**Kick-off: PCIe x16 to OCP NIC 3.0 adapter card**

Server integrators hold stocks of OCP NIC 3.0 small network modules, but many of their hosts have only PCIe x16 slots. We need an add-in card that lets one such module run in one such slot. Plan for 5,000 a year at a factory cost of at most 45 dollars.

**Host**
- One full-height PCIe CEM position, with slots at 20.32 mm pitch and cards on both sides.
- Board at most 167.65 x 111.15 mm and 1.57 mm thick. Apart from the bracket, nothing may stand more than 14.47 mm above the component side or 2.67 mm below the solder side.
- The slot gives up to 5.5 A at 12 V. The host's firmware can split the lanes.

**Module**
- 76 mm wide, and 115 mm from the back of its fixing ear to its card edge, which suits an SFF-TA-1002 4C+ socket.
- Its card is 1.57 mm thick. The tallest modules have 11.5 mm of parts over it and 2.0 mm under it.
- An M3 thumbscrew sits 41.5 mm from its centre line, 4.75 mm above its card's middle plane.
- Its network ports must be reachable from the rear of the host.

**Use**
- All sixteen lanes must reach the module.
- Technicians set lane split, slot number and reset behaviour by hand, without software.
- They also want a two-wire 12 V outlet for a 0.2 A fan.
- Pulling out a tight transceiver puts 30 N on the module. It must stay home.
- Modules are changed with the host off, using hand tools.
- Hosts ship with the card fitted, so keep it under 80 g without the module.
- It works in dry server rooms, in the host's own air flow.

**Maker**
A circuit-board assembler with a small press shop. There is no money for moulding tools, and final assembly is by hand with screwdrivers.

**Design reasoning**

## What the slot and the module leave me

The tallest module is 2.0 + 1.57 + 11.5 = 15.07 mm high, and slots repeat every 20.32 mm. Height is therefore the hard problem.

Three loads matter:

- **Plugging in.** At about 1.1 N for each of the socket's 84 contact pairs, the push is 92 N. It is applied on the bench, with the card standing on its far edge.
- **Pulling a transceiver.** 30 N outwards, at the thumbscrew.
- **Current.** 5.5 A at 12 V.

I measure x along the card, with the bracket's outer face at -1.9 mm, and y up from the finger tips.

## Where the module lies, and what holds it

| Question | Chosen | Alternative, and why it loses |
|---|---|---|
| Module's place | Flat over the board, in a low right-angle socket | In a cut-out, level with the board. This cures the height, but even with the module right up under the bracket's flange, only 104.86 - 76 - 12.75 = 16 mm of board is left below it for the lanes and the 12 V |
| Lane split | Host firmware; lanes run straight through | A switch chip on the card. Its price works against the 45 dollar aim, and the host already does the job |
| Guidance | Bracket window and one small angle | A sheet tray under the module. Only 0.26 mm is free there. Moulded rails need tools we cannot buy |
| Thumbscrew's anchor | Separate angle, 1.5 mm steel | An ear of the bracket's 0.86 mm sheet, folded up from under the board. At the same 6.2 mm width, 30 N x 9.8 mm / 0.76 mm³ = about 385 MPa, and it bends |
| Board support | None | A 0.86 mm steel backing plate of 148 x 90 mm weighs 90 g, more than the whole allowance |

The socket holds the module's card 3.05 mm above the board. The module's underside then clears the board by 3.05 - 0.785 - 2.0 = 0.26 mm, so the bay stays bare apart from a 0.1 mm label. Its top stands 15.3 mm above the board, 0.87 mm over the allowance. This socket leaves no room to lower it, so I put the miss to the buyer below.

## A window that uses up the whole plate

With 0.25 mm of play above and below, the window is 15.57 mm high. It runs from 1.59 to 17.16 mm above the solder side. The standard plate ends at 17.15 mm, so no web is left over the window.

The upper rail is therefore folded outside the plate, 1.65 mm proud. Plate and rail together take 18.42 + 1.65 = 20.07 mm, 0.25 mm short of the next bracket.

A plain 3.5 mm lip would be weak, because only 0.19 mm of flat joins it to the window's edge. I run it on to 6.4 mm and step it down 0.75 mm towards the module. It ends at x = 4.5 mm, within the 5.08 mm that CEM keeps bare on the next card's solder side and 0.2 mm short of the upper screw's head.

The window is 83.8 mm long. That passes the 76 mm module and, at the lower end, its thumbscrew.

## Home on the angle, not on the socket's floor

The ear lands on the angle's outer face at x = 3.5 mm. The module's edge then lies at 118.5 mm and the slot's floor at 118.8 mm. The thumbscrew pulls against steel, and the edge stops 0.3 mm before the floor. It is 5.3 mm into the slot and 3.0 mm past the contact noses.

The transceiver's pull acts 7.8 mm above the board and bends the angle's foot. Where the foot leaves the bend, the stress is 30 N x 7.8 mm / 2.33 mm³ = 100 MPa. Beside the locating peg, where 4.2 mm of full thickness remains, it is about the same. The steel yields at about 200 MPa.

## Fingers, arms and hook

The slot fixes the finger tab, key and hook. The hook runs to x = 144.75 mm, and the board ends at 150 mm. At the bracket end, a 75 mm notch leaves two arms, which lie on the bracket's tabs.

The screws must stay clear of the module, which is only 0.26 mm above the board. The upper one sits at y = 99 mm, so its head misses the module's side by 0.7 mm.

## Settings and power

Seven rows of three pins carry the settings, each with a cap on pins 1-2 or 2-3, or none. They stand along the top edge, clear of the module, with the shrouded fan header.

The socket has six 12 V contacts: 5.5 / 6 = 0.92 A each, against a rating of 1.1 A.

## Materials and processes

| Piece | Material | Process at 5,000 a year, and what it asks |
|---|---|---|
| Board | FR4, eight copper layers, black mask | Etched, laminated, drilled, routed, fingers bevelled; round inside corners |
| Bracket | DC01 steel, 0.86 mm, black zinc | Progressive die; the window is milled after folding, because 0.19 mm of flat is too little to pierce beside. The mill leaves R1 corners |
| Lock angle | DC01 steel, 1.5 mm, black zinc | Progressive die, tumbled; the peg is half-sheared one thickness from the bend |
| Socket | Liquid crystal polymer, phosphor bronze | Bought, reflowed |
| Headers, caps, fan header | Glass-filled PBT, nylon, brass, bronze | Bought; 1.0 mm holes for 0.64 mm square pins |
| Three screws | Steel, ISO 7045 M3x4 | Bought, with locking patch |
| Inspection label | PET | Bought |

The M3x4 screw reaches 2.43 mm below the board. A 5 mm one would reach 3.43 mm and break the 2.67 mm limit.

## Order of assembly

1. Solder the socket, then the headers. Push on the caps.
2. Set the angle's peg in its hole and drive its screw from the solder side. This is easiest before the bracket, whose rail overhangs the angle's upright by 1 mm.
3. Slide the bracket on from the port end and drive two screws from the component side, to 0.4 N m.
4. Test the link and stick on the label.

## Check against the brief

- **Board size:** met on nominal sizes, 148 x 102.5 x 1.57 mm against 167.65 x 111.15 x 1.57 mm.
- **14.47 mm above the board:** missed with the tallest module, which stands 15.3 mm. It still ends 0.75 mm short of the next card's solder-side room. Question to the buyer: is that enough, or shall the card be offered only for modules with at most 14.47 - 3.05 - 0.785 = 10.6 mm of parts over their card? The card's own tallest part on the board, the angle, is 11.5 mm.
- **2.67 mm below:** met on nominal sizes, 2.43 mm at the screw tips. A screw 0.24 mm over length, or a board as much too thin, would use up the margin, so check the delivered screws and boards.
- **Slot pitch:** 0.25 mm spare at the rail on nominal sizes. Folding tolerances can use that up, so the fit beside a neighbour is to be tested.
- **Module fits:** fits on nominal sizes; to be tested with real modules. Outside the socket, the least gap is 0.16 mm, over the label; two window corners leave 0.18 mm. The usual 0.75 % of board bow is about 0.8 mm over the 110 mm from angle to socket, far more than that gap, so a tighter flatness limit must be worked out and agreed with the board's maker before release.
- **4C+ socket:** met. Tails and pegs vary between makers, so check the land pattern before ordering boards. Whether the joints and pegs bear the 92 N push is still to be worked out.
- **Thumbscrew:** met on nominal sizes, 57.5 - 16 = 41.5 mm from the centre line and 7.8 - 3.05 = 4.75 mm above the card's middle plane; try real modules.
- **Sixteen lanes:** to be tested.
- **5.5 A:** 0.92 A a contact if the six share it evenly; the sharing and the copper's heating are to be tested.
- **Settings by hand:** partly met. Seven caps set the card, but the host's firmware must be set to the same lane split; the circuits behind the caps are to be tested. As shipped, reset follows the host and skips OCP's 1 s wait; whether modules start without it must be proved before release. The other cap position gives the wait, but the host must then search for cards later. There is no wake from sleep. The buyer must say whether technicians may make that one firmware setting, or whether I must cost a switch chip, which would spare them it but may pass 45 dollars and, with its heat sink, 80 g.
- **Fan outlet:** the header is rated 3 A; its 12 V feed is to be tested.
- **30 N pull:** the angle holds a straight pull at the thumbscrew, at about 100 MPa. The ports lie to one side of that screw, so the pull also turns the module. How the socket and the angle's edge stop this is to be tested, and so is how the board's arm and the bracket's lower tab share the tipping moment.
- **Ports reachable:** to be tested in each host. An 8.95 mm port cage ends 14.4 mm above the solder side, about 0.4 mm beyond the least chassis opening. There the chassis edge overlaps the cage and may stop a transceiver, and the module cannot sink 0.4 mm into a 0.26 mm gap. I also need to hear which hosts have so small an opening, and whether they can be left out.
- **Module change:** met with a screwdriver, but the card must come out first, because the module is higher than the chassis opening.
- **Mass:** to be tested. It is about 60 g with the board counted as plain FR4, and eight copper layers can add 10 to 20 g, which at worst reaches the 80 g it must stay under. Work out the copper from the layout; if it is too heavy, thin it or shorten the board.
- **Dry server rooms:** finish to be tested.
- **Host's air flow:** cooling not shown; with only 0.26 mm open under the tallest module, its temperatures must be calculated, then measured.
- **45 dollars:** not costed. Straight-through lanes, catalogue connectors and the absence of rails serve it.

Two weak spots remain. The window's rails are slender: I estimate that squeezing them together starts to bend them at about 20 N, still to be tested. The tabs' threads engage only 1.86 mm, or 0.62 diameters, which is why the torque is limited.

The model that follows takes none of the buyer's answers into account: it has the module at 15.3 mm and no switch chip. Height, lane split and the hosts to be left out must all be settled before boards are ordered, because a refusal on any of the three calls for another board.

design.py (build123d, millimetres) builds the pieces and their assembly, and ends with product, the parts list, where each made piece names the folder of its shop programs. Its other words: bodies: what moves as one, the first standing still; joins: how the copies of a body hold; joints: a tree, each at 0 in the pose drawn; holds_by: the pair that keeps a setting, or hand, or load; loose: taken away before the rest moves; flexible: thin and springy; order: each copy with the way it comes from, and how far; show: about six seconds of the product at work; stands: false if it is held, hung or bolted down; mounted: what a wall, door or bench holds; part_of: the larger machine; yearly: how many are made in a year; spec: the ratings, loads, sizes and flows of such a product; tools: tool points with their payload.

FILE: design.py
"""Adapter card that takes an OCP NIC 3.0 small module in a PCIe x16 slot."""
from math import cos, radians, sin, tan

from build123d import *


# Card frame: x from the bracket to the far end, y up from the finger tips, z = 0 on the solder side.
# Board; thickness, finger tab, key, foot and hook to PCIe CEM x16
BOARD_T = 1.57
BOARD_START, BOARD_END, BOARD_TOP = 2, 150, 102.5
KEY_X, KEY_W, TAB_H = 57.15, 1.9, 8.4
TAB_START, TAB_END, TAB_CHAMFER = KEY_X - 12.15, KEY_X + 72.15, 0.5
BEVEL, BEVEL_DEPTH = 20, 1.3
EDGE_Y = 12.75  # lower edge on both sides of the finger tab
FOOT_END, FOOT_Y = 15, 4.5
HOOK_START, HOOK_NECK, HOOK_L = KEY_X + 74.9, KEY_X + 81.9, 12.7
HOOK_LOW, HOOK_HIGH, HOOK_R = EDGE_Y - 9.8, EDGE_Y - 4.8, 1.75
HOOK_NOSE, HOOK_NOSE_ANGLE = 1.4, 60
BAY_Y = 57.5  # centre line of the module
NOTCH_END, NOTCH_W, NOTCH_R = 17.3, 75, 1.5
ROUTER_R = 0.5
SCREW_X, SCREW_HOLE = 7.5, 3.2
SCREW_YS = (8.5, 99)
SPARE_AT, SPARE_D = (146.3, 16.2), 4

# The module, to OCP NIC 3.0 small: a card as thick as the board, with parts over and under it
MODULE_W, MODULE_L, MODULE_OVER, MODULE_UNDER = 76, 115, 11.5, 2
SLOT_Z = 3.05  # its middle plane above the board, as in the low SFF-TA-1002 right-angle socket; 2.26 stay free under its card
MODULE_H = MODULE_UNDER + BOARD_T + MODULE_OVER
MODULE_MIDDLE = BOARD_T + SLOT_Z + (MODULE_OVER - MODULE_UNDER) / 2

# Bracket, to PCIe CEM full height: x across from the component-side edge, y = 0 under the flange, z = 0 on the outer face
SHEET, BEND_R = 0.86, 0.6
BEND_OUT = BEND_R + SHEET
BRACKET_L, BRACKET_W = 120.02, 18.42  # the full CEM widths of plate and tongue, for the opening and slit in the chassis
BRACKET_FACE, BRACKET_TOP = KEY_X - 59.05, 104.86  # its place on the card
TONGUE_INSET, TONGUE_ROOT, TONGUE_R = 4.11, 112.75, 1.91
FLANGE_FROM, FLANGE_TO, FLANGE_L = 2.54, 21.59, 11.43
NECK_L = 3.94
SLOT_W, SLOT_OUT = 4.42, 5.08  # for the chassis screw
PIN_NOTCH_X, PIN_NOTCH_W, PIN_NOTCH_L = 12.45, 3.05, 4.19
LUG_FACE, LUG_W, LUG_L, LUG_R = 17.15, 7.4, 13.1, 1.27  # tapped lugs under the board
LUG_YS = [y - BRACKET_TOP for y in SCREW_YS]
LUG_HOLE_Z = SCREW_X - BRACKET_FACE
WINDOW_PLAY = 0.25
WINDOW_W = MODULE_H + 2 * WINDOW_PLAY
WINDOW_FROM = LUG_FACE - MODULE_MIDDLE - WINDOW_W / 2
WINDOW_START, WINDOW_L = 8.7, 83.8  # its lower end lets the module's thumbscrew through
WINDOW_R = 1  # left by the end mill
RAIL_OUT = 1.65  # the rail over the window stands proud of the plate, 0.25 short of the next bracket at the CEM pitch of 20.32
LIP_H, LIP_START, LIP_END, LIP_CHAMFER = 3.5, 6, 101.5, 1
# The high window leaves that rail no web, so its lip runs on and steps down to stiffen it,
# within the 5.08 that CEM keeps bare on the next card's solder side
RAIL_DEPTH, JOG, JOG_ANGLE = 6.4, 0.75, 30
BEND_MID = BEND_R + SHEET / 2
JOG_RAMP = (JOG - 2 * BEND_MID * (1 - cos(radians(JOG_ANGLE)))) / sin(radians(JOG_ANGLE))
JOG_TAIL = RAIL_DEPTH - LIP_H - 2 * BEND_MID * sin(radians(JOG_ANGLE)) - JOG_RAMP * cos(radians(JOG_ANGLE))
THREAD, COLLAR_H = 3, 1  # M3 through sheet and drawn collar, as on the CEM bracket; tightened to 0.4 N m
RELIEF_W, RELIEF_DEPTH = 1, 0.45
CORNER_R = 0.45
LUG_ROOT, SHOULDER_Y = LUG_FACE - BEND_R, TONGUE_INSET - TONGUE_ROOT
SILL_FROM, SILL_TO = LUG_YS[0] - LUG_W / 2, LUG_YS[1] + LUG_W / 2  # lugs and lower lip are one fold, without notches between
RELIEF_Y = SILL_FROM - RELIEF_W / 2

# Lock angle on the lower arm: the module's M3 thumbscrew goes into its upright, and its edge stops the module sideways
ANGLE_T, ANGLE_R, ANGLE_W, ANGLE_L = 1.5, 1.5, 6.2, 11.5
ANGLE_X = 3.5  # the upright's outer face, where the module's ear lands; set back from the board's end to suit the socket
ANGLE_HOLE = MODULE_MIDDLE - BOARD_T  # in the upright, from the heel
ANGLE_PEG, ANGLE_TAP, ANGLE_FOOT = 5.5, 10.5, 13.5
ANGLE_PEG_D, ANGLE_PEG_H, ANGLE_PEG_HOLE = 2, 0.8, 2.1  # a half-sheared peg in the board keeps the angle from turning
ANGLE_PLAY = 0.4
ANGLE_Y = BAY_Y - MODULE_W / 2 - ANGLE_PLAY - ANGLE_W / 2
ANGLE_SCREW = (ANGLE_X + ANGLE_TAP, ANGLE_Y)  # driven from the solder side
ANGLE_PEG_AT = (ANGLE_X + ANGLE_PEG, ANGLE_Y)
SCREW_HOLES = [(SCREW_X, y) for y in SCREW_YS] + [ANGLE_SCREW]

# Socket, SFF-TA-1002 4C+ right angle: x from the mouth back, y = 0 in the middle, z = 0 on the board
SOCKET_X = 113.2
SOCKET_L, SOCKET_DEPTH, MOUTH_H, OVERHANG = 67, 11.4, 4.5, 1.5
SOCKET_H = SLOT_Z + MOUTH_H / 2
PITCH, BAY_PINS = 0.6, (14, 28, 14, 28)
KEY_GAPS = (5.22, 3.92, 5.22)  # from the standard's 1C, 2C and 4C lengths, 23.88, 35.6 and 57.02; the first is taken like the last
BAY_SPANS = [(n - 1) * PITCH for n in BAY_PINS]
BAY_YS = [sum(BAY_SPANS[:k] + list(KEY_GAPS[:k])) + (span - sum(BAY_SPANS) - sum(KEY_GAPS)) / 2 for k, span in enumerate(BAY_SPANS)]
CONTACT_YS = [y - span / 2 + k * PITCH for y, span, n in zip(BAY_YS, BAY_SPANS, BAY_PINS) for k in range(n)]
SOCKET_KEY_YS = [y + (span + gap) / 2 for y, span, gap in zip(BAY_YS, BAY_SPANS, KEY_GAPS)]
CARD_SLOT_L, CARD_SLOT_H, SOCKET_KEY_W, LEAD_IN = 65, 1.8, 1.7, 0.6
FLOOR_PLAY = 0.3  # the module is home on the lock angle, so its thumbscrew puts no load on the slot's floor
CARD_SLOT_DEPTH = ANGLE_X + MODULE_L + FLOOR_PLAY - SOCKET_X
CHAMBER_X, CHAMBER_H = 1, 3.3  # room for the contact beams
VENT_X, VENT_L, VENT_W, VENT_PITCH, VENTS = 3.2, 1.5, 0.8, 3 * PITCH, 36
DIMPLE_X, DIMPLE_D, DIMPLE_DEPTH, DIMPLE_PITCH = 8.3, 0.9, 0.4, 7.2
CONTACT_W, CONTACT_T = 0.35, 0.2
BEAM = [(1.3, 1.2), (2.3, 0.6), (4.5, 1.3)]  # tip, nose and knee, off the slot's middle plane
TAIL_XS, TAIL_L = {"A": 7, "B": 10}, 1.2  # lower and upper row; tails, pegs and hold-downs vary with the socket's maker
PEG_X, PEG_PITCH, PEG_D, PEG_L, PEG_HOLE = 3, 65.4, 1.1, 1.2, 1.2
HOLD_X, HOLD_L, HOLD_W, HOLD_H = 8.5, 3, 0.8, 1.5  # soldered hold-downs

# Jumper headers (0.64 square pins at 2.54) and their caps
HEADER_P, HEADER_PINS, PIN_W, PIN_OUT, PIN_TAIL, PIN_HOLE = 2.54, 3, 0.64, 6, 3, 1
PIN_SEAT = PIN_W - 0.03  # the pins are pressed into their mouldings
SPLIT_HEADERS = [(34.8 + 7.8 * k, 100) for k in range(3)]
MODE_HEADERS = [(118.7, 98.7), (129.2, 98.7)]
JUMPER_ROWS = SPLIT_HEADERS + [(x, y + side * HEADER_P / 2) for x, y in MODE_HEADERS for side in (-1, 1)]
CAP_L, CAP_W, CAP_H, CAP_NOTCH_L, CAP_NOTCH_H = 5, 2.4, 6, 1.8, 1
CLIP_L, CLIP_H, CLIP_T, CLIP_GAP = 3.6, 4.6, 0.2, 0.6
CAP_LEAD, CLIP_LEAD = 0.5, 0.15  # a funnel in the cap's mouth leads the pins to the clip's coined edges

# Fan header, XH pattern: two pins at 2.5, their row 2.35 from the gated wall
FAN_AT, FAN_P, FAN_ROW = (27, 98.7), 2.5, 2.35
FAN_L, FAN_W, FAN_H, FAN_WALL = 7.4, 5.75, 7, 0.75
FAN_FLOOR, FAN_POST, FAN_TAIL = 1.8, 6, 3.4
FAN_GATE_W, FAN_GATE_Z, FAN_SLIT_W, FAN_SLIT_Y, FAN_FOOT_W, FAN_FOOT_H = 3.6, 2.8, 0.9, -0.7, 1.4, 0.8

# ISO 7045 M3x4 with a thread-locking patch, and the inspection sticker
SCREW_L, HEAD_D, HEAD_H, HEAD_R, CROSS_L, CROSS_W, CROSS_DEPTH = 4, 5.6, 2.4, 1.4, 3, 0.7, 1.5
STICKER_AT, STICKER_D, STICKER_T = (89.7, 42.6), 12, 0.1

ON_BASE = (Align.CENTER, Align.CENTER, Align.MIN)
FROM_FRONT = (Align.MIN, Align.CENTER, Align.CENTER)


def corners(sketch, points):
    return [sketch.vertices().sort_by_distance(point)[0] for point in points]


def board_outline():
    hook_end = HOOK_START + HOOK_L
    notch_low, notch_high = BAY_Y - NOTCH_W / 2, BAY_Y + NOTCH_W / 2
    gap = HOOK_START - TAB_END
    with BuildSketch() as outline:
        Polygon((BOARD_START, FOOT_Y), (FOOT_END, FOOT_Y), (FOOT_END, EDGE_Y), (TAB_START, EDGE_Y), (TAB_START, 0), (TAB_END, 0),
                (TAB_END, HOOK_LOW), (hook_end - HOOK_NOSE, HOOK_LOW), (hook_end, HOOK_LOW + HOOK_NOSE * tan(radians(HOOK_NOSE_ANGLE))),
                (hook_end, HOOK_HIGH), (HOOK_NECK, HOOK_HIGH), (HOOK_NECK, EDGE_Y), (BOARD_END, EDGE_Y), (BOARD_END, BOARD_TOP),
                (BOARD_START, BOARD_TOP), (BOARD_START, notch_high), (NOTCH_END, notch_high), (NOTCH_END, notch_low),
                (BOARD_START, notch_low), align=None)
        with Locations((KEY_X, 0)):
            SlotOverall(2 * TAB_H, KEY_W, rotation=90, mode=Mode.SUBTRACT)
        with Locations((TAB_END + gap / 2, 0)):
            SlotOverall(2 * (TAB_H + gap / 2), gap, rotation=90, mode=Mode.SUBTRACT)
        chamfer(outline.vertices().group_by(Axis.Y)[0] + corners(outline, [(HOOK_START, HOOK_LOW)]), TAB_CHAMFER)
        fillet(corners(outline, [(HOOK_NECK, HOOK_HIGH), (HOOK_NECK, EDGE_Y)]), HOOK_R)
        fillet(corners(outline, [(NOTCH_END, notch_low), (NOTCH_END, notch_high)]), NOTCH_R)
        fillet(corners(outline, [(FOOT_END, EDGE_Y), (TAB_START, EDGE_Y)]), ROUTER_R)
    return outline.sketch


def make_board():
    rise = BEVEL_DEPTH * tan(radians(BEVEL))
    with BuildPart() as board:
        with BuildSketch():
            add(board_outline())
            with Locations(*SCREW_HOLES):
                Circle(SCREW_HOLE / 2, mode=Mode.SUBTRACT)
            with Locations(ANGLE_PEG_AT):
                Circle(ANGLE_PEG_HOLE / 2, mode=Mode.SUBTRACT)
            with Locations(SPARE_AT):
                Circle(SPARE_D / 2, mode=Mode.SUBTRACT)
            with Locations(*JUMPER_ROWS), GridLocations(HEADER_P, 0, HEADER_PINS, 1):
                Circle(PIN_HOLE / 2, mode=Mode.SUBTRACT)
            with Locations(FAN_AT), GridLocations(FAN_P, 0, 2, 1):
                Circle(PIN_HOLE / 2, mode=Mode.SUBTRACT)
            with Locations((SOCKET_X + PEG_X, BAY_Y)), GridLocations(0, PEG_PITCH, 1, 2):
                Circle(PEG_HOLE / 2, mode=Mode.SUBTRACT)
        extrude(amount=BOARD_T)
        with BuildSketch(Plane.YZ.offset(TAB_START)):
            Polygon((0, 0), (BEVEL_DEPTH, 0), (0, rise), align=None)
            Polygon((0, BOARD_T - rise), (BEVEL_DEPTH, BOARD_T), (0, BOARD_T), align=None)
        extrude(amount=TAB_END - TAB_START, mode=Mode.SUBTRACT)
    return board.part


def folded_leg(width, height, sheet=SHEET, radius=BEND_R):
    """A quarter bend and its leg: it leaves the sheet toward +x at x = 0 and rises to z = height."""
    outside = radius + sheet
    with BuildPart() as leg:
        with BuildSketch(Plane.XZ):
            with Locations((0, outside)):
                Circle(outside)
                Circle(radius, mode=Mode.SUBTRACT)
            Rectangle(outside, outside, align=Align.MIN, mode=Mode.INTERSECT)
            with Locations((radius, outside)):
                Rectangle(sheet, height - outside, align=Align.MIN)
        extrude(amount=width / 2, both=True)
    return leg.part


def tip_edges(leg):
    return leg.edges().filter_by(Axis.X).group_by(Axis.Z)[-1]


def make_bracket():
    middle, rail_root = (FLANGE_FROM + LUG_ROOT) / 2, BEND_OUT - RAIL_OUT
    with BuildPart() as top_lip:
        add(folded_leg(LIP_END - LIP_START, LIP_H))
        with BuildSketch(Plane.XZ):
            with BuildLine():
                knee = JernArc((BEND_MID, LIP_H), (0, 1), BEND_MID, JOG_ANGLE)
                ramp = PolarLine(knee @ 1, JOG_RAMP, direction=knee % 1)
                ankle = JernArc(ramp @ 1, ramp % 1, BEND_MID, -JOG_ANGLE)
                PolarLine(ankle @ 1, JOG_TAIL, direction=ankle % 1)
            trace(line_width=SHEET)
        extrude(amount=(LIP_END - LIP_START) / 2, both=True)
        chamfer(tip_edges(top_lip), LIP_CHAMFER)
    with BuildPart() as lug:
        add(folded_leg(LUG_W, LUG_L))
        fillet(tip_edges(lug), LUG_R)
        with Locations(Plane.YZ.offset(BEND_R) * Pos(0, LUG_HOLE_Z)):
            Cylinder((THREAD + SHEET) / 2, SHEET + COLLAR_H, align=ON_BASE)
            Cylinder(THREAD / 2, SHEET + COLLAR_H, align=ON_BASE, mode=Mode.SUBTRACT)
    with BuildPart() as flange:
        add(folded_leg(LUG_ROOT - FLANGE_FROM, FLANGE_L + SHEET))
        with Locations((BEND_R, LUG_ROOT - middle, BEND_OUT + RELIEF_DEPTH)):  # the ear beyond the bend is flat
            Box(SHEET, FLANGE_TO - LUG_ROOT, FLANGE_L - BEND_R - RELIEF_DEPTH, align=Align.MIN)
        fillet(tip_edges(flange), CORNER_R)
        with BuildSketch(Plane.YZ.offset(BEND_R)):
            with Locations((FLANGE_TO - middle, SHEET + SLOT_OUT)):
                SlotCenterToCenter(2 * (FLANGE_TO - BRACKET_W), SLOT_W)
            with Locations((PIN_NOTCH_X - middle, SHEET + FLANGE_L)):
                SlotOverall(2 * PIN_NOTCH_L, PIN_NOTCH_W, rotation=90)
        extrude(amount=SHEET, mode=Mode.SUBTRACT)
    with BuildPart() as bracket:
        with BuildSketch() as plate:
            tip = [(TONGUE_INSET, -BRACKET_L), (BRACKET_W - TONGUE_INSET, -BRACKET_L)]
            Polygon(*tip, (BRACKET_W - TONGUE_INSET, -TONGUE_ROOT), (BRACKET_W, SHOULDER_Y), (BRACKET_W, SILL_FROM - RELIEF_W),
                    (LUG_ROOT, SILL_FROM - RELIEF_W), (LUG_ROOT, -BEND_R), (FLANGE_FROM, -BEND_R), (FLANGE_FROM, -NECK_L),
                    (FLANGE_FROM + NECK_L - LIP_START, -LIP_START), (rail_root, -LIP_START), (rail_root, -LIP_END), (0, -LIP_END),
                    (0, SHOULDER_Y), (TONGUE_INSET, -TONGUE_ROOT), align=None)
            fillet(corners(plate, tip), TONGUE_R)
            with Locations((LUG_ROOT + RELIEF_W / 2, RELIEF_Y)):
                SlotOverall(RELIEF_W + 2 * RELIEF_DEPTH, RELIEF_W, mode=Mode.SUBTRACT)
            with Locations((WINDOW_FROM, -WINDOW_START)):
                RectangleRounded(WINDOW_W, WINDOW_L, WINDOW_R, align=(Align.MIN, Align.MAX), mode=Mode.SUBTRACT)
        extrude(amount=SHEET)
        add(Location((rail_root, -(LIP_START + LIP_END) / 2, 0), (0, 0, 180)) * top_lip.part)
        add(Pos(LUG_ROOT, (SILL_FROM + SILL_TO) / 2) * folded_leg(SILL_TO - SILL_FROM, LIP_H))
        with Locations(*[(LUG_ROOT, y) for y in LUG_YS]):
            add(lug.part)
        add(Plane((middle, -BEND_R, SHEET), x_dir=(0, 1, 0), z_dir=(0, 0, -1)) * flange.part)
    return bracket.part


def make_lock_angle():
    """The heel lies on the y axis; the foot runs along +x and the upright along +z."""
    heel = ANGLE_R + ANGLE_T
    with BuildPart() as angle:
        with Locations((heel, 0)):
            Box(ANGLE_FOOT - heel, ANGLE_W, ANGLE_T, align=(Align.MIN, Align.CENTER, Align.MIN))
        add(Location((heel, 0, 0), (0, 0, 180)) * folded_leg(ANGLE_W, ANGLE_L, ANGLE_T, ANGLE_R))
        fillet(tip_edges(angle) + angle.edges().filter_by(Axis.Z).group_by(Axis.X)[-1], ANGLE_R)
        with Locations(Pos(ANGLE_TAP, 0), Plane.YZ * Pos(0, ANGLE_HOLE)):
            Hole(THREAD / 2)
        with Locations((ANGLE_PEG, 0, -ANGLE_PEG_H)):
            Cylinder(ANGLE_PEG_D / 2, ANGLE_PEG_H, align=ON_BASE)
        with Locations((ANGLE_PEG, 0, ANGLE_T)):
            Hole(ANGLE_PEG_D / 2, ANGLE_PEG_H)
    return angle.part


def make_socket_contacts():
    with BuildPart() as pair:
        with BuildSketch(Plane.XZ):
            for side, tail_x in zip((-1, 1), TAIL_XS.values()):
                beam = [(x, SLOT_Z + side * z) for x, z in BEAM]
                heel = tail_x - side * TAIL_L / 2
                with BuildLine():
                    Polyline(*beam, (heel, beam[-1][1]), (heel, CONTACT_T / 2), (heel + side * TAIL_L, CONTACT_T / 2))
                    offset(amount=CONTACT_T / 2)
                make_face()
        extrude(amount=CONTACT_W / 2, both=True)
    with BuildPart() as contacts:
        with Locations(*[(0, y) for y in CONTACT_YS]):
            add(pair.part)
        with Locations((HOLD_X, 0)), GridLocations(0, PEG_PITCH, 1, 2):
            Box(HOLD_L, HOLD_W, HOLD_H, align=ON_BASE)
    return contacts.part


def make_socket_housing():
    walls = [-(CARD_SLOT_L + SOCKET_KEY_W) / 2, *SOCKET_KEY_YS, (CARD_SLOT_L + SOCKET_KEY_W) / 2]
    with BuildPart() as housing:
        with Locations((0, 0, SLOT_Z)):
            Box(SOCKET_DEPTH, SOCKET_L, MOUTH_H, align=FROM_FRONT)
        with Locations((OVERHANG, 0, SLOT_Z / 2)):
            Box(SOCKET_DEPTH - OVERHANG, SOCKET_L, SLOT_Z, align=FROM_FRONT)
        for low, high in zip(walls, walls[1:]):
            with Locations((0, (low + high) / 2, SLOT_Z)):
                Box(CARD_SLOT_DEPTH, high - low - SOCKET_KEY_W, CARD_SLOT_H, align=FROM_FRONT, mode=Mode.SUBTRACT)
        chamfer([edge for mouth in housing.faces().sort_by(Axis.X)[0].inner_wires() for edge in mouth.edges()], LEAD_IN)
        for y, span in zip(BAY_YS, BAY_SPANS):
            with Locations((CHAMBER_X, y, SLOT_Z)):
                Box(CARD_SLOT_DEPTH - CHAMBER_X, span + PITCH, CHAMBER_H, align=FROM_FRONT, mode=Mode.SUBTRACT)
            with Locations((DIMPLE_X, y, SOCKET_H)), GridLocations(0, DIMPLE_PITCH, 1, int(span / DIMPLE_PITCH)):
                Hole(DIMPLE_D / 2, DIMPLE_DEPTH)
        with Locations((VENT_X, 0, SLOT_Z + CARD_SLOT_H / 2)), GridLocations(0, VENT_PITCH, 1, VENTS):
            Box(VENT_L, VENT_W, MOUTH_H, align=ON_BASE, mode=Mode.SUBTRACT)
        with Locations((PEG_X, 0, -PEG_L)), GridLocations(0, PEG_PITCH, 1, 2):
            Cylinder(PEG_D / 2, PEG_L, align=ON_BASE)
        add(make_socket_contacts(), mode=Mode.SUBTRACT)
    return housing.part

def make_pin(height, tail):
    with BuildPart() as pin:
        with Locations((0, 0, -tail)):
            Box(PIN_W, PIN_W, tail + height, align=ON_BASE)
        chamfer(pin.edges().group_by(Axis.Z)[-1], PIN_W / 4)
    return pin.part


def make_header_bar(rows):
    with BuildPart() as bar:
        with BuildSketch():
            Rectangle(HEADER_PINS * HEADER_P, rows * HEADER_P)
            with GridLocations(HEADER_P, rows * HEADER_P, HEADER_PINS + 1, 2):
                Rectangle(PIN_W, PIN_W, rotation=45, mode=Mode.SUBTRACT)
            with GridLocations(HEADER_P, HEADER_P, HEADER_PINS, rows):
                Rectangle(PIN_SEAT, PIN_SEAT, mode=Mode.SUBTRACT)
        extrude(amount=HEADER_P)
    return bar.part

def make_cap_shell():
    with BuildPart() as shell:
        with BuildSketch():
            RectangleRounded(CAP_L, CAP_W, CAP_W / 8)
            Rectangle(CLIP_L, CLIP_GAP + 2 * CLIP_T, mode=Mode.SUBTRACT)
        extrude(amount=CAP_H)
        chamfer(shell.faces().sort_by(Axis.Z)[0].inner_wires()[0].edges(), CAP_LEAD)
        with Locations((0, 0, CAP_H - CAP_NOTCH_H)):
            Box(CAP_NOTCH_L, CAP_W, CAP_NOTCH_H, align=ON_BASE, mode=Mode.SUBTRACT)
    return shell.part


def make_cap_clip():
    """Two leaves, closer than the pins are thick, joined by a bridge between the pins."""
    with BuildPart() as clip:
        with Locations((0, 0, CAP_LEAD)), GridLocations(0, CLIP_GAP + CLIP_T, 1, 2):
            Box(CLIP_L, CLIP_T, CLIP_H - CAP_LEAD, align=ON_BASE)
        chamfer(clip.edges().filter_by(Axis.X).group_by(Axis.Z)[0].sort_by(Axis.Y)[1:3], CLIP_LEAD)
        with Locations((0, 0, CLIP_H - CLIP_T)):
            Box(HEADER_P / 2, CLIP_GAP, CLIP_T, align=ON_BASE)
    return clip.part


def make_fan_shroud():
    front, middle = FAN_WALL / 2 - FAN_ROW, FAN_W / 2 - FAN_ROW
    with BuildPart() as shroud:
        with Locations((0, middle)):
            Box(FAN_L, FAN_W, FAN_H, align=ON_BASE)
        with Locations((0, middle, FAN_FLOOR)):
            Box(FAN_L - 2 * FAN_WALL, FAN_W - 2 * FAN_WALL, FAN_H, align=ON_BASE, mode=Mode.SUBTRACT)
        with Locations((0, front, FAN_GATE_Z)):
            Box(FAN_GATE_W, FAN_WALL, FAN_H, align=ON_BASE, mode=Mode.SUBTRACT)
        with Locations((0, FAN_SLIT_Y, FAN_GATE_Z)):
            Box(FAN_L, FAN_SLIT_W, FAN_H, align=ON_BASE, mode=Mode.SUBTRACT)
        with Locations((0, front)), GridLocations(FAN_P, 0, 2, 1):
            Box(FAN_FOOT_W, FAN_WALL, FAN_FOOT_H, align=ON_BASE, mode=Mode.SUBTRACT)
        with GridLocations(FAN_P, 0, 2, 1):
            Box(PIN_SEAT, PIN_SEAT, FAN_FLOOR, align=ON_BASE, mode=Mode.SUBTRACT)
    return shroud.part


def make_screw():
    with BuildPart() as screw:
        Cylinder(HEAD_D / 2, HEAD_H, align=ON_BASE)
        fillet(screw.edges().sort_by(Axis.Z)[-1], HEAD_R)
        with Locations((0, 0, HEAD_H - CROSS_DEPTH)):
            for turn in (0, 90):
                Box(CROSS_L, CROSS_W, CROSS_DEPTH, rotation=(0, 0, turn), align=ON_BASE, mode=Mode.SUBTRACT)
        with Locations((0, 0, -SCREW_L)):
            Cylinder(THREAD / 2, SCREW_L, align=ON_BASE)
    return screw.part


def make_sticker():
    with BuildPart() as sticker:
        Cylinder(STICKER_D / 2, STICKER_T, align=ON_BASE)
    return sticker.part


CARD = Location((0, 0, FLANGE_TO - LUG_FACE), (0, 0, 90))
SPLIT_ROWS, MODE_ROWS = JUMPER_ROWS[:len(SPLIT_HEADERS)], JUMPER_ROWS[len(SPLIT_HEADERS):]


def on_board(x, y, z=0):
    return CARD * Pos(x, y, BOARD_T + z)


def pin_places(rows, pitch, count):
    return [on_board(*row) * place for row in rows for place in GridLocations(pitch, 0, count, 1)]


SCREW_PLACES = [on_board(SCREW_X, y) for y in SCREW_YS] + [CARD * Location(ANGLE_SCREW) * Rot(180, 0, 0)]
CAP_PLACES = [on_board(x - HEADER_P / 2, y, HEADER_P) for x, y in JUMPER_ROWS]

if __name__ == "__main__":
    bracket_place = Plane((BRACKET_FACE, BRACKET_TOP, LUG_FACE), x_dir=(0, 0, -1), z_dir=(1, 0, 0)).location
    post = make_pin(HEADER_P + PIN_OUT, PIN_TAIL)
    assembly = Compound(children=[
        CARD * make_board(),  # Board-1
        CARD * bracket_place * make_bracket(),  # Bracket-1
        on_board(ANGLE_X, ANGLE_Y) * make_lock_angle(),  # Lock angle-1
        *[place * make_screw() for place in SCREW_PLACES],  # Screw
        on_board(SOCKET_X, BAY_Y) * make_socket_housing(),  # Socket housing-1
        on_board(SOCKET_X, BAY_Y) * make_socket_contacts(),  # Socket contacts-1
        *[on_board(*at) * make_header_bar(1) for at in SPLIT_HEADERS],  # Split header bar
        *[place * post for place in pin_places(SPLIT_ROWS, HEADER_P, HEADER_PINS)],  # Split header pin
        *[on_board(*at) * make_header_bar(2) for at in MODE_HEADERS],  # Mode header bar
        *[place * post for place in pin_places(MODE_ROWS, HEADER_P, HEADER_PINS)],  # Mode header pin
        *[place * make_cap_shell() for place in CAP_PLACES],  # Jumper cap
        *[place * make_cap_clip() for place in CAP_PLACES],  # Jumper clip
        on_board(*FAN_AT) * make_fan_shroud(),  # Fan header shroud-1
        *[place * make_pin(FAN_POST, FAN_TAIL) for place in pin_places([FAN_AT], FAN_P, 2)],  # Fan header pin
        on_board(*STICKER_AT) * make_sticker(),  # Sticker-1
    ])

SOCKET = "card edge socket SFF-TA-1002 4C+, right angle, 168 contacts, 1.1 A a contact"
SPLIT_HEADER, MODE_HEADER = (f"jumper header {rows} by 3, 2.54 mm pitch, posts of 6 mm" for rows in (1, 2))
JUMPER, FAN_HEADER = "jumper cap 2.54 mm, open top, 3 A", "shrouded header 2 pins, 2.5 mm pitch, 3 A"
HEADERS = {f"{name} {body}-{k + 1}": [f"{name} pin-{k * pins + n + 1}" for n in range(pins)]
           for name, body, count, pins in (("Split header", "bar", len(SPLIT_HEADERS), HEADER_PINS),
                                           ("Mode header", "bar", len(MODE_HEADERS), 2 * HEADER_PINS), ("Fan header", "shroud", 1, 2))
           for k in range(count)}
PINS = [pin for pins in HEADERS.values() for pin in pins]
CAPS = range(1, len(JUMPER_ROWS) + 1)
UP = [0, 0, 1]

product = {
    "name": "PCIe x16 to OCP NIC 3.0 adapter card",
    "yearly": 5000,
    "pieces": {
        "Board": {"folder": "board", "material": "FR4", "finish": "black"},
        "Bracket": {"folder": "bracket", "material": "steel DC01", "finish": "blackened steel",  # zinc with a black passivation
                    "threads": [{"male": False, "d": THREAD, "pitch": 0.5, "from": [LUG_FACE, y, LUG_HOLE_Z],
                                 "to": [LUG_FACE + SHEET + COLLAR_H, y, LUG_HOLE_Z]} for y in LUG_YS]},
        "Lock angle": {"folder": "lock_angle", "material": "steel DC01", "finish": "blackened steel",
                       "threads": [{"male": False, "d": THREAD, "pitch": 0.5, "from": [ANGLE_TAP, 0, 0], "to": [ANGLE_TAP, 0, ANGLE_T]},
                                   {"male": False, "d": THREAD, "pitch": 0.5, "from": [0, 0, ANGLE_HOLE], "to": [ANGLE_T, 0, ANGLE_HOLE]}]},
        "Screw": {"bought": "ISO7045 M3x4", "finish": "blackened steel"},
        "Socket housing": {"bought": SOCKET, "material": "liquid crystal polymer V0", "finish": "#78787a plastic", "grams": 3},
        "Socket contacts": {"bought": SOCKET, "material": "phosphor bronze", "finish": "gold", "grams": 0.9},
        "Split header bar": {"bought": SPLIT_HEADER, "material": "PBT-GF30 V0", "finish": "black plastic", "grams": 0.06},
        "Split header pin": {"bought": SPLIT_HEADER, "material": "brass", "finish": "gold", "grams": 0.04},
        "Mode header bar": {"bought": MODE_HEADER, "material": "PBT-GF30 V0", "finish": "black plastic", "grams": 0.12},
        "Mode header pin": {"bought": MODE_HEADER, "material": "brass", "finish": "gold", "grams": 0.04},
        "Jumper cap": {"bought": JUMPER, "material": "PBT-GF30 V0", "finish": "black plastic", "grams": 0.07},
        "Jumper clip": {"bought": JUMPER, "material": "phosphor bronze", "finish": "gold", "grams": 0.06, "flexible": True},
        "Fan header shroud": {"bought": FAN_HEADER, "material": "PA6 V0", "finish": "white plastic", "grams": 0.15},
        "Fan header pin": {"bought": FAN_HEADER, "material": "brass", "finish": "tin", "grams": 0.03},
        "Sticker": {"bought": "round self-adhesive inspection label 12 mm", "material": "PET", "finish": "#d3e2f4 plastic", "grams": 0.02},
    },
    "bodies": {"card": ["Board-1"], **{f"cap {k}": [f"Jumper cap-{k}", f"Jumper clip-{k}"] for k in CAPS}},
    "joins": [["Socket contacts-1", "Board-1", "solder"], ["Sticker-1", "Board-1", "glue"], *[[pin, "Board-1", "solder"] for pin in PINS],
              *[[pin, body, "press"] for body, pins in HEADERS.items() for pin in pins]],
    "joints": [{"name": f"jumper {k}", "type": "slide", "on": "card", "moves": f"cap {k}", "at": list(place.position), "axis": UP,
                "range": [0, 10], "loose": True, "holds_by": [f"Jumper clip-{k}", pin]}
               for k, place, pin in zip(CAPS, CAP_PLACES, PINS[1::HEADER_PINS])],
    "order": [
        {"put": ["Board-1"]},
        {"put": ["Socket housing-1", "Socket contacts-1"], "from": UP, "travel": 15},
        *[{"put": [body, *pins], "from": UP, "travel": 15} for body, pins in HEADERS.items()],
        *[{"put": [f"Jumper cap-{k}", f"Jumper clip-{k}"], "from": UP, "travel": 15} for k in CAPS],
        {"put": ["Lock angle-1"], "from": UP, "travel": 15},
        {"put": ["Screw-3"], "from": [0, 0, -1], "travel": 15},
        {"put": ["Bracket-1"], "from": [0, -1, 0], "travel": 25},
        {"put": ["Screw-1", "Screw-2"], "from": UP, "travel": 20},
        {"put": ["Sticker-1"], "from": UP, "travel": 20},
    ],
    "show": [{"move": {f"jumper {k}": 10 for k in CAPS}, "seconds": 1.5}, {"move": {f"jumper {k}": 0 for k in CAPS}, "seconds": 1.5},
             {"light": True, "seconds": 3}],
    "stands": False,
    "mounted": ["Bracket-1"],
    "part_of": "server",
    "spec": {
        "mates": [["Board-1", "PCIe card"], ["Bracket-1", "PCIe bracket"], ["Bracket-1", "OCP NIC bay"], ["Socket housing-1", "SFF-TA-1002 4C+"]],
        "loads": [{"on": "Socket housing-1", "newtons": 92, "way": [0, 1, 0]},  # pushing the module home: 1.1 N for each of 84 contact pairs
                  {"on": "Lock angle-1", "newtons": 30, "way": [0, -1, 0],  # pulling a QSFP out of the module
                   "at": list(on_board(ANGLE_X, ANGLE_Y, ANGLE_HOLE).position)}],
        "swap": {"pull": [-1, 0, 0], "grip": "Bracket-1", "tools": True},
        "air": {"in": [0, 1, 0], "watts": 1, "rise": 15},  # the card's own heat; the host's fans also cool the module
        "volts": 12, "watts": 75, "grams": 60,  # watts: the slot's limit, on 12 V and 3.3 V together
    },
}
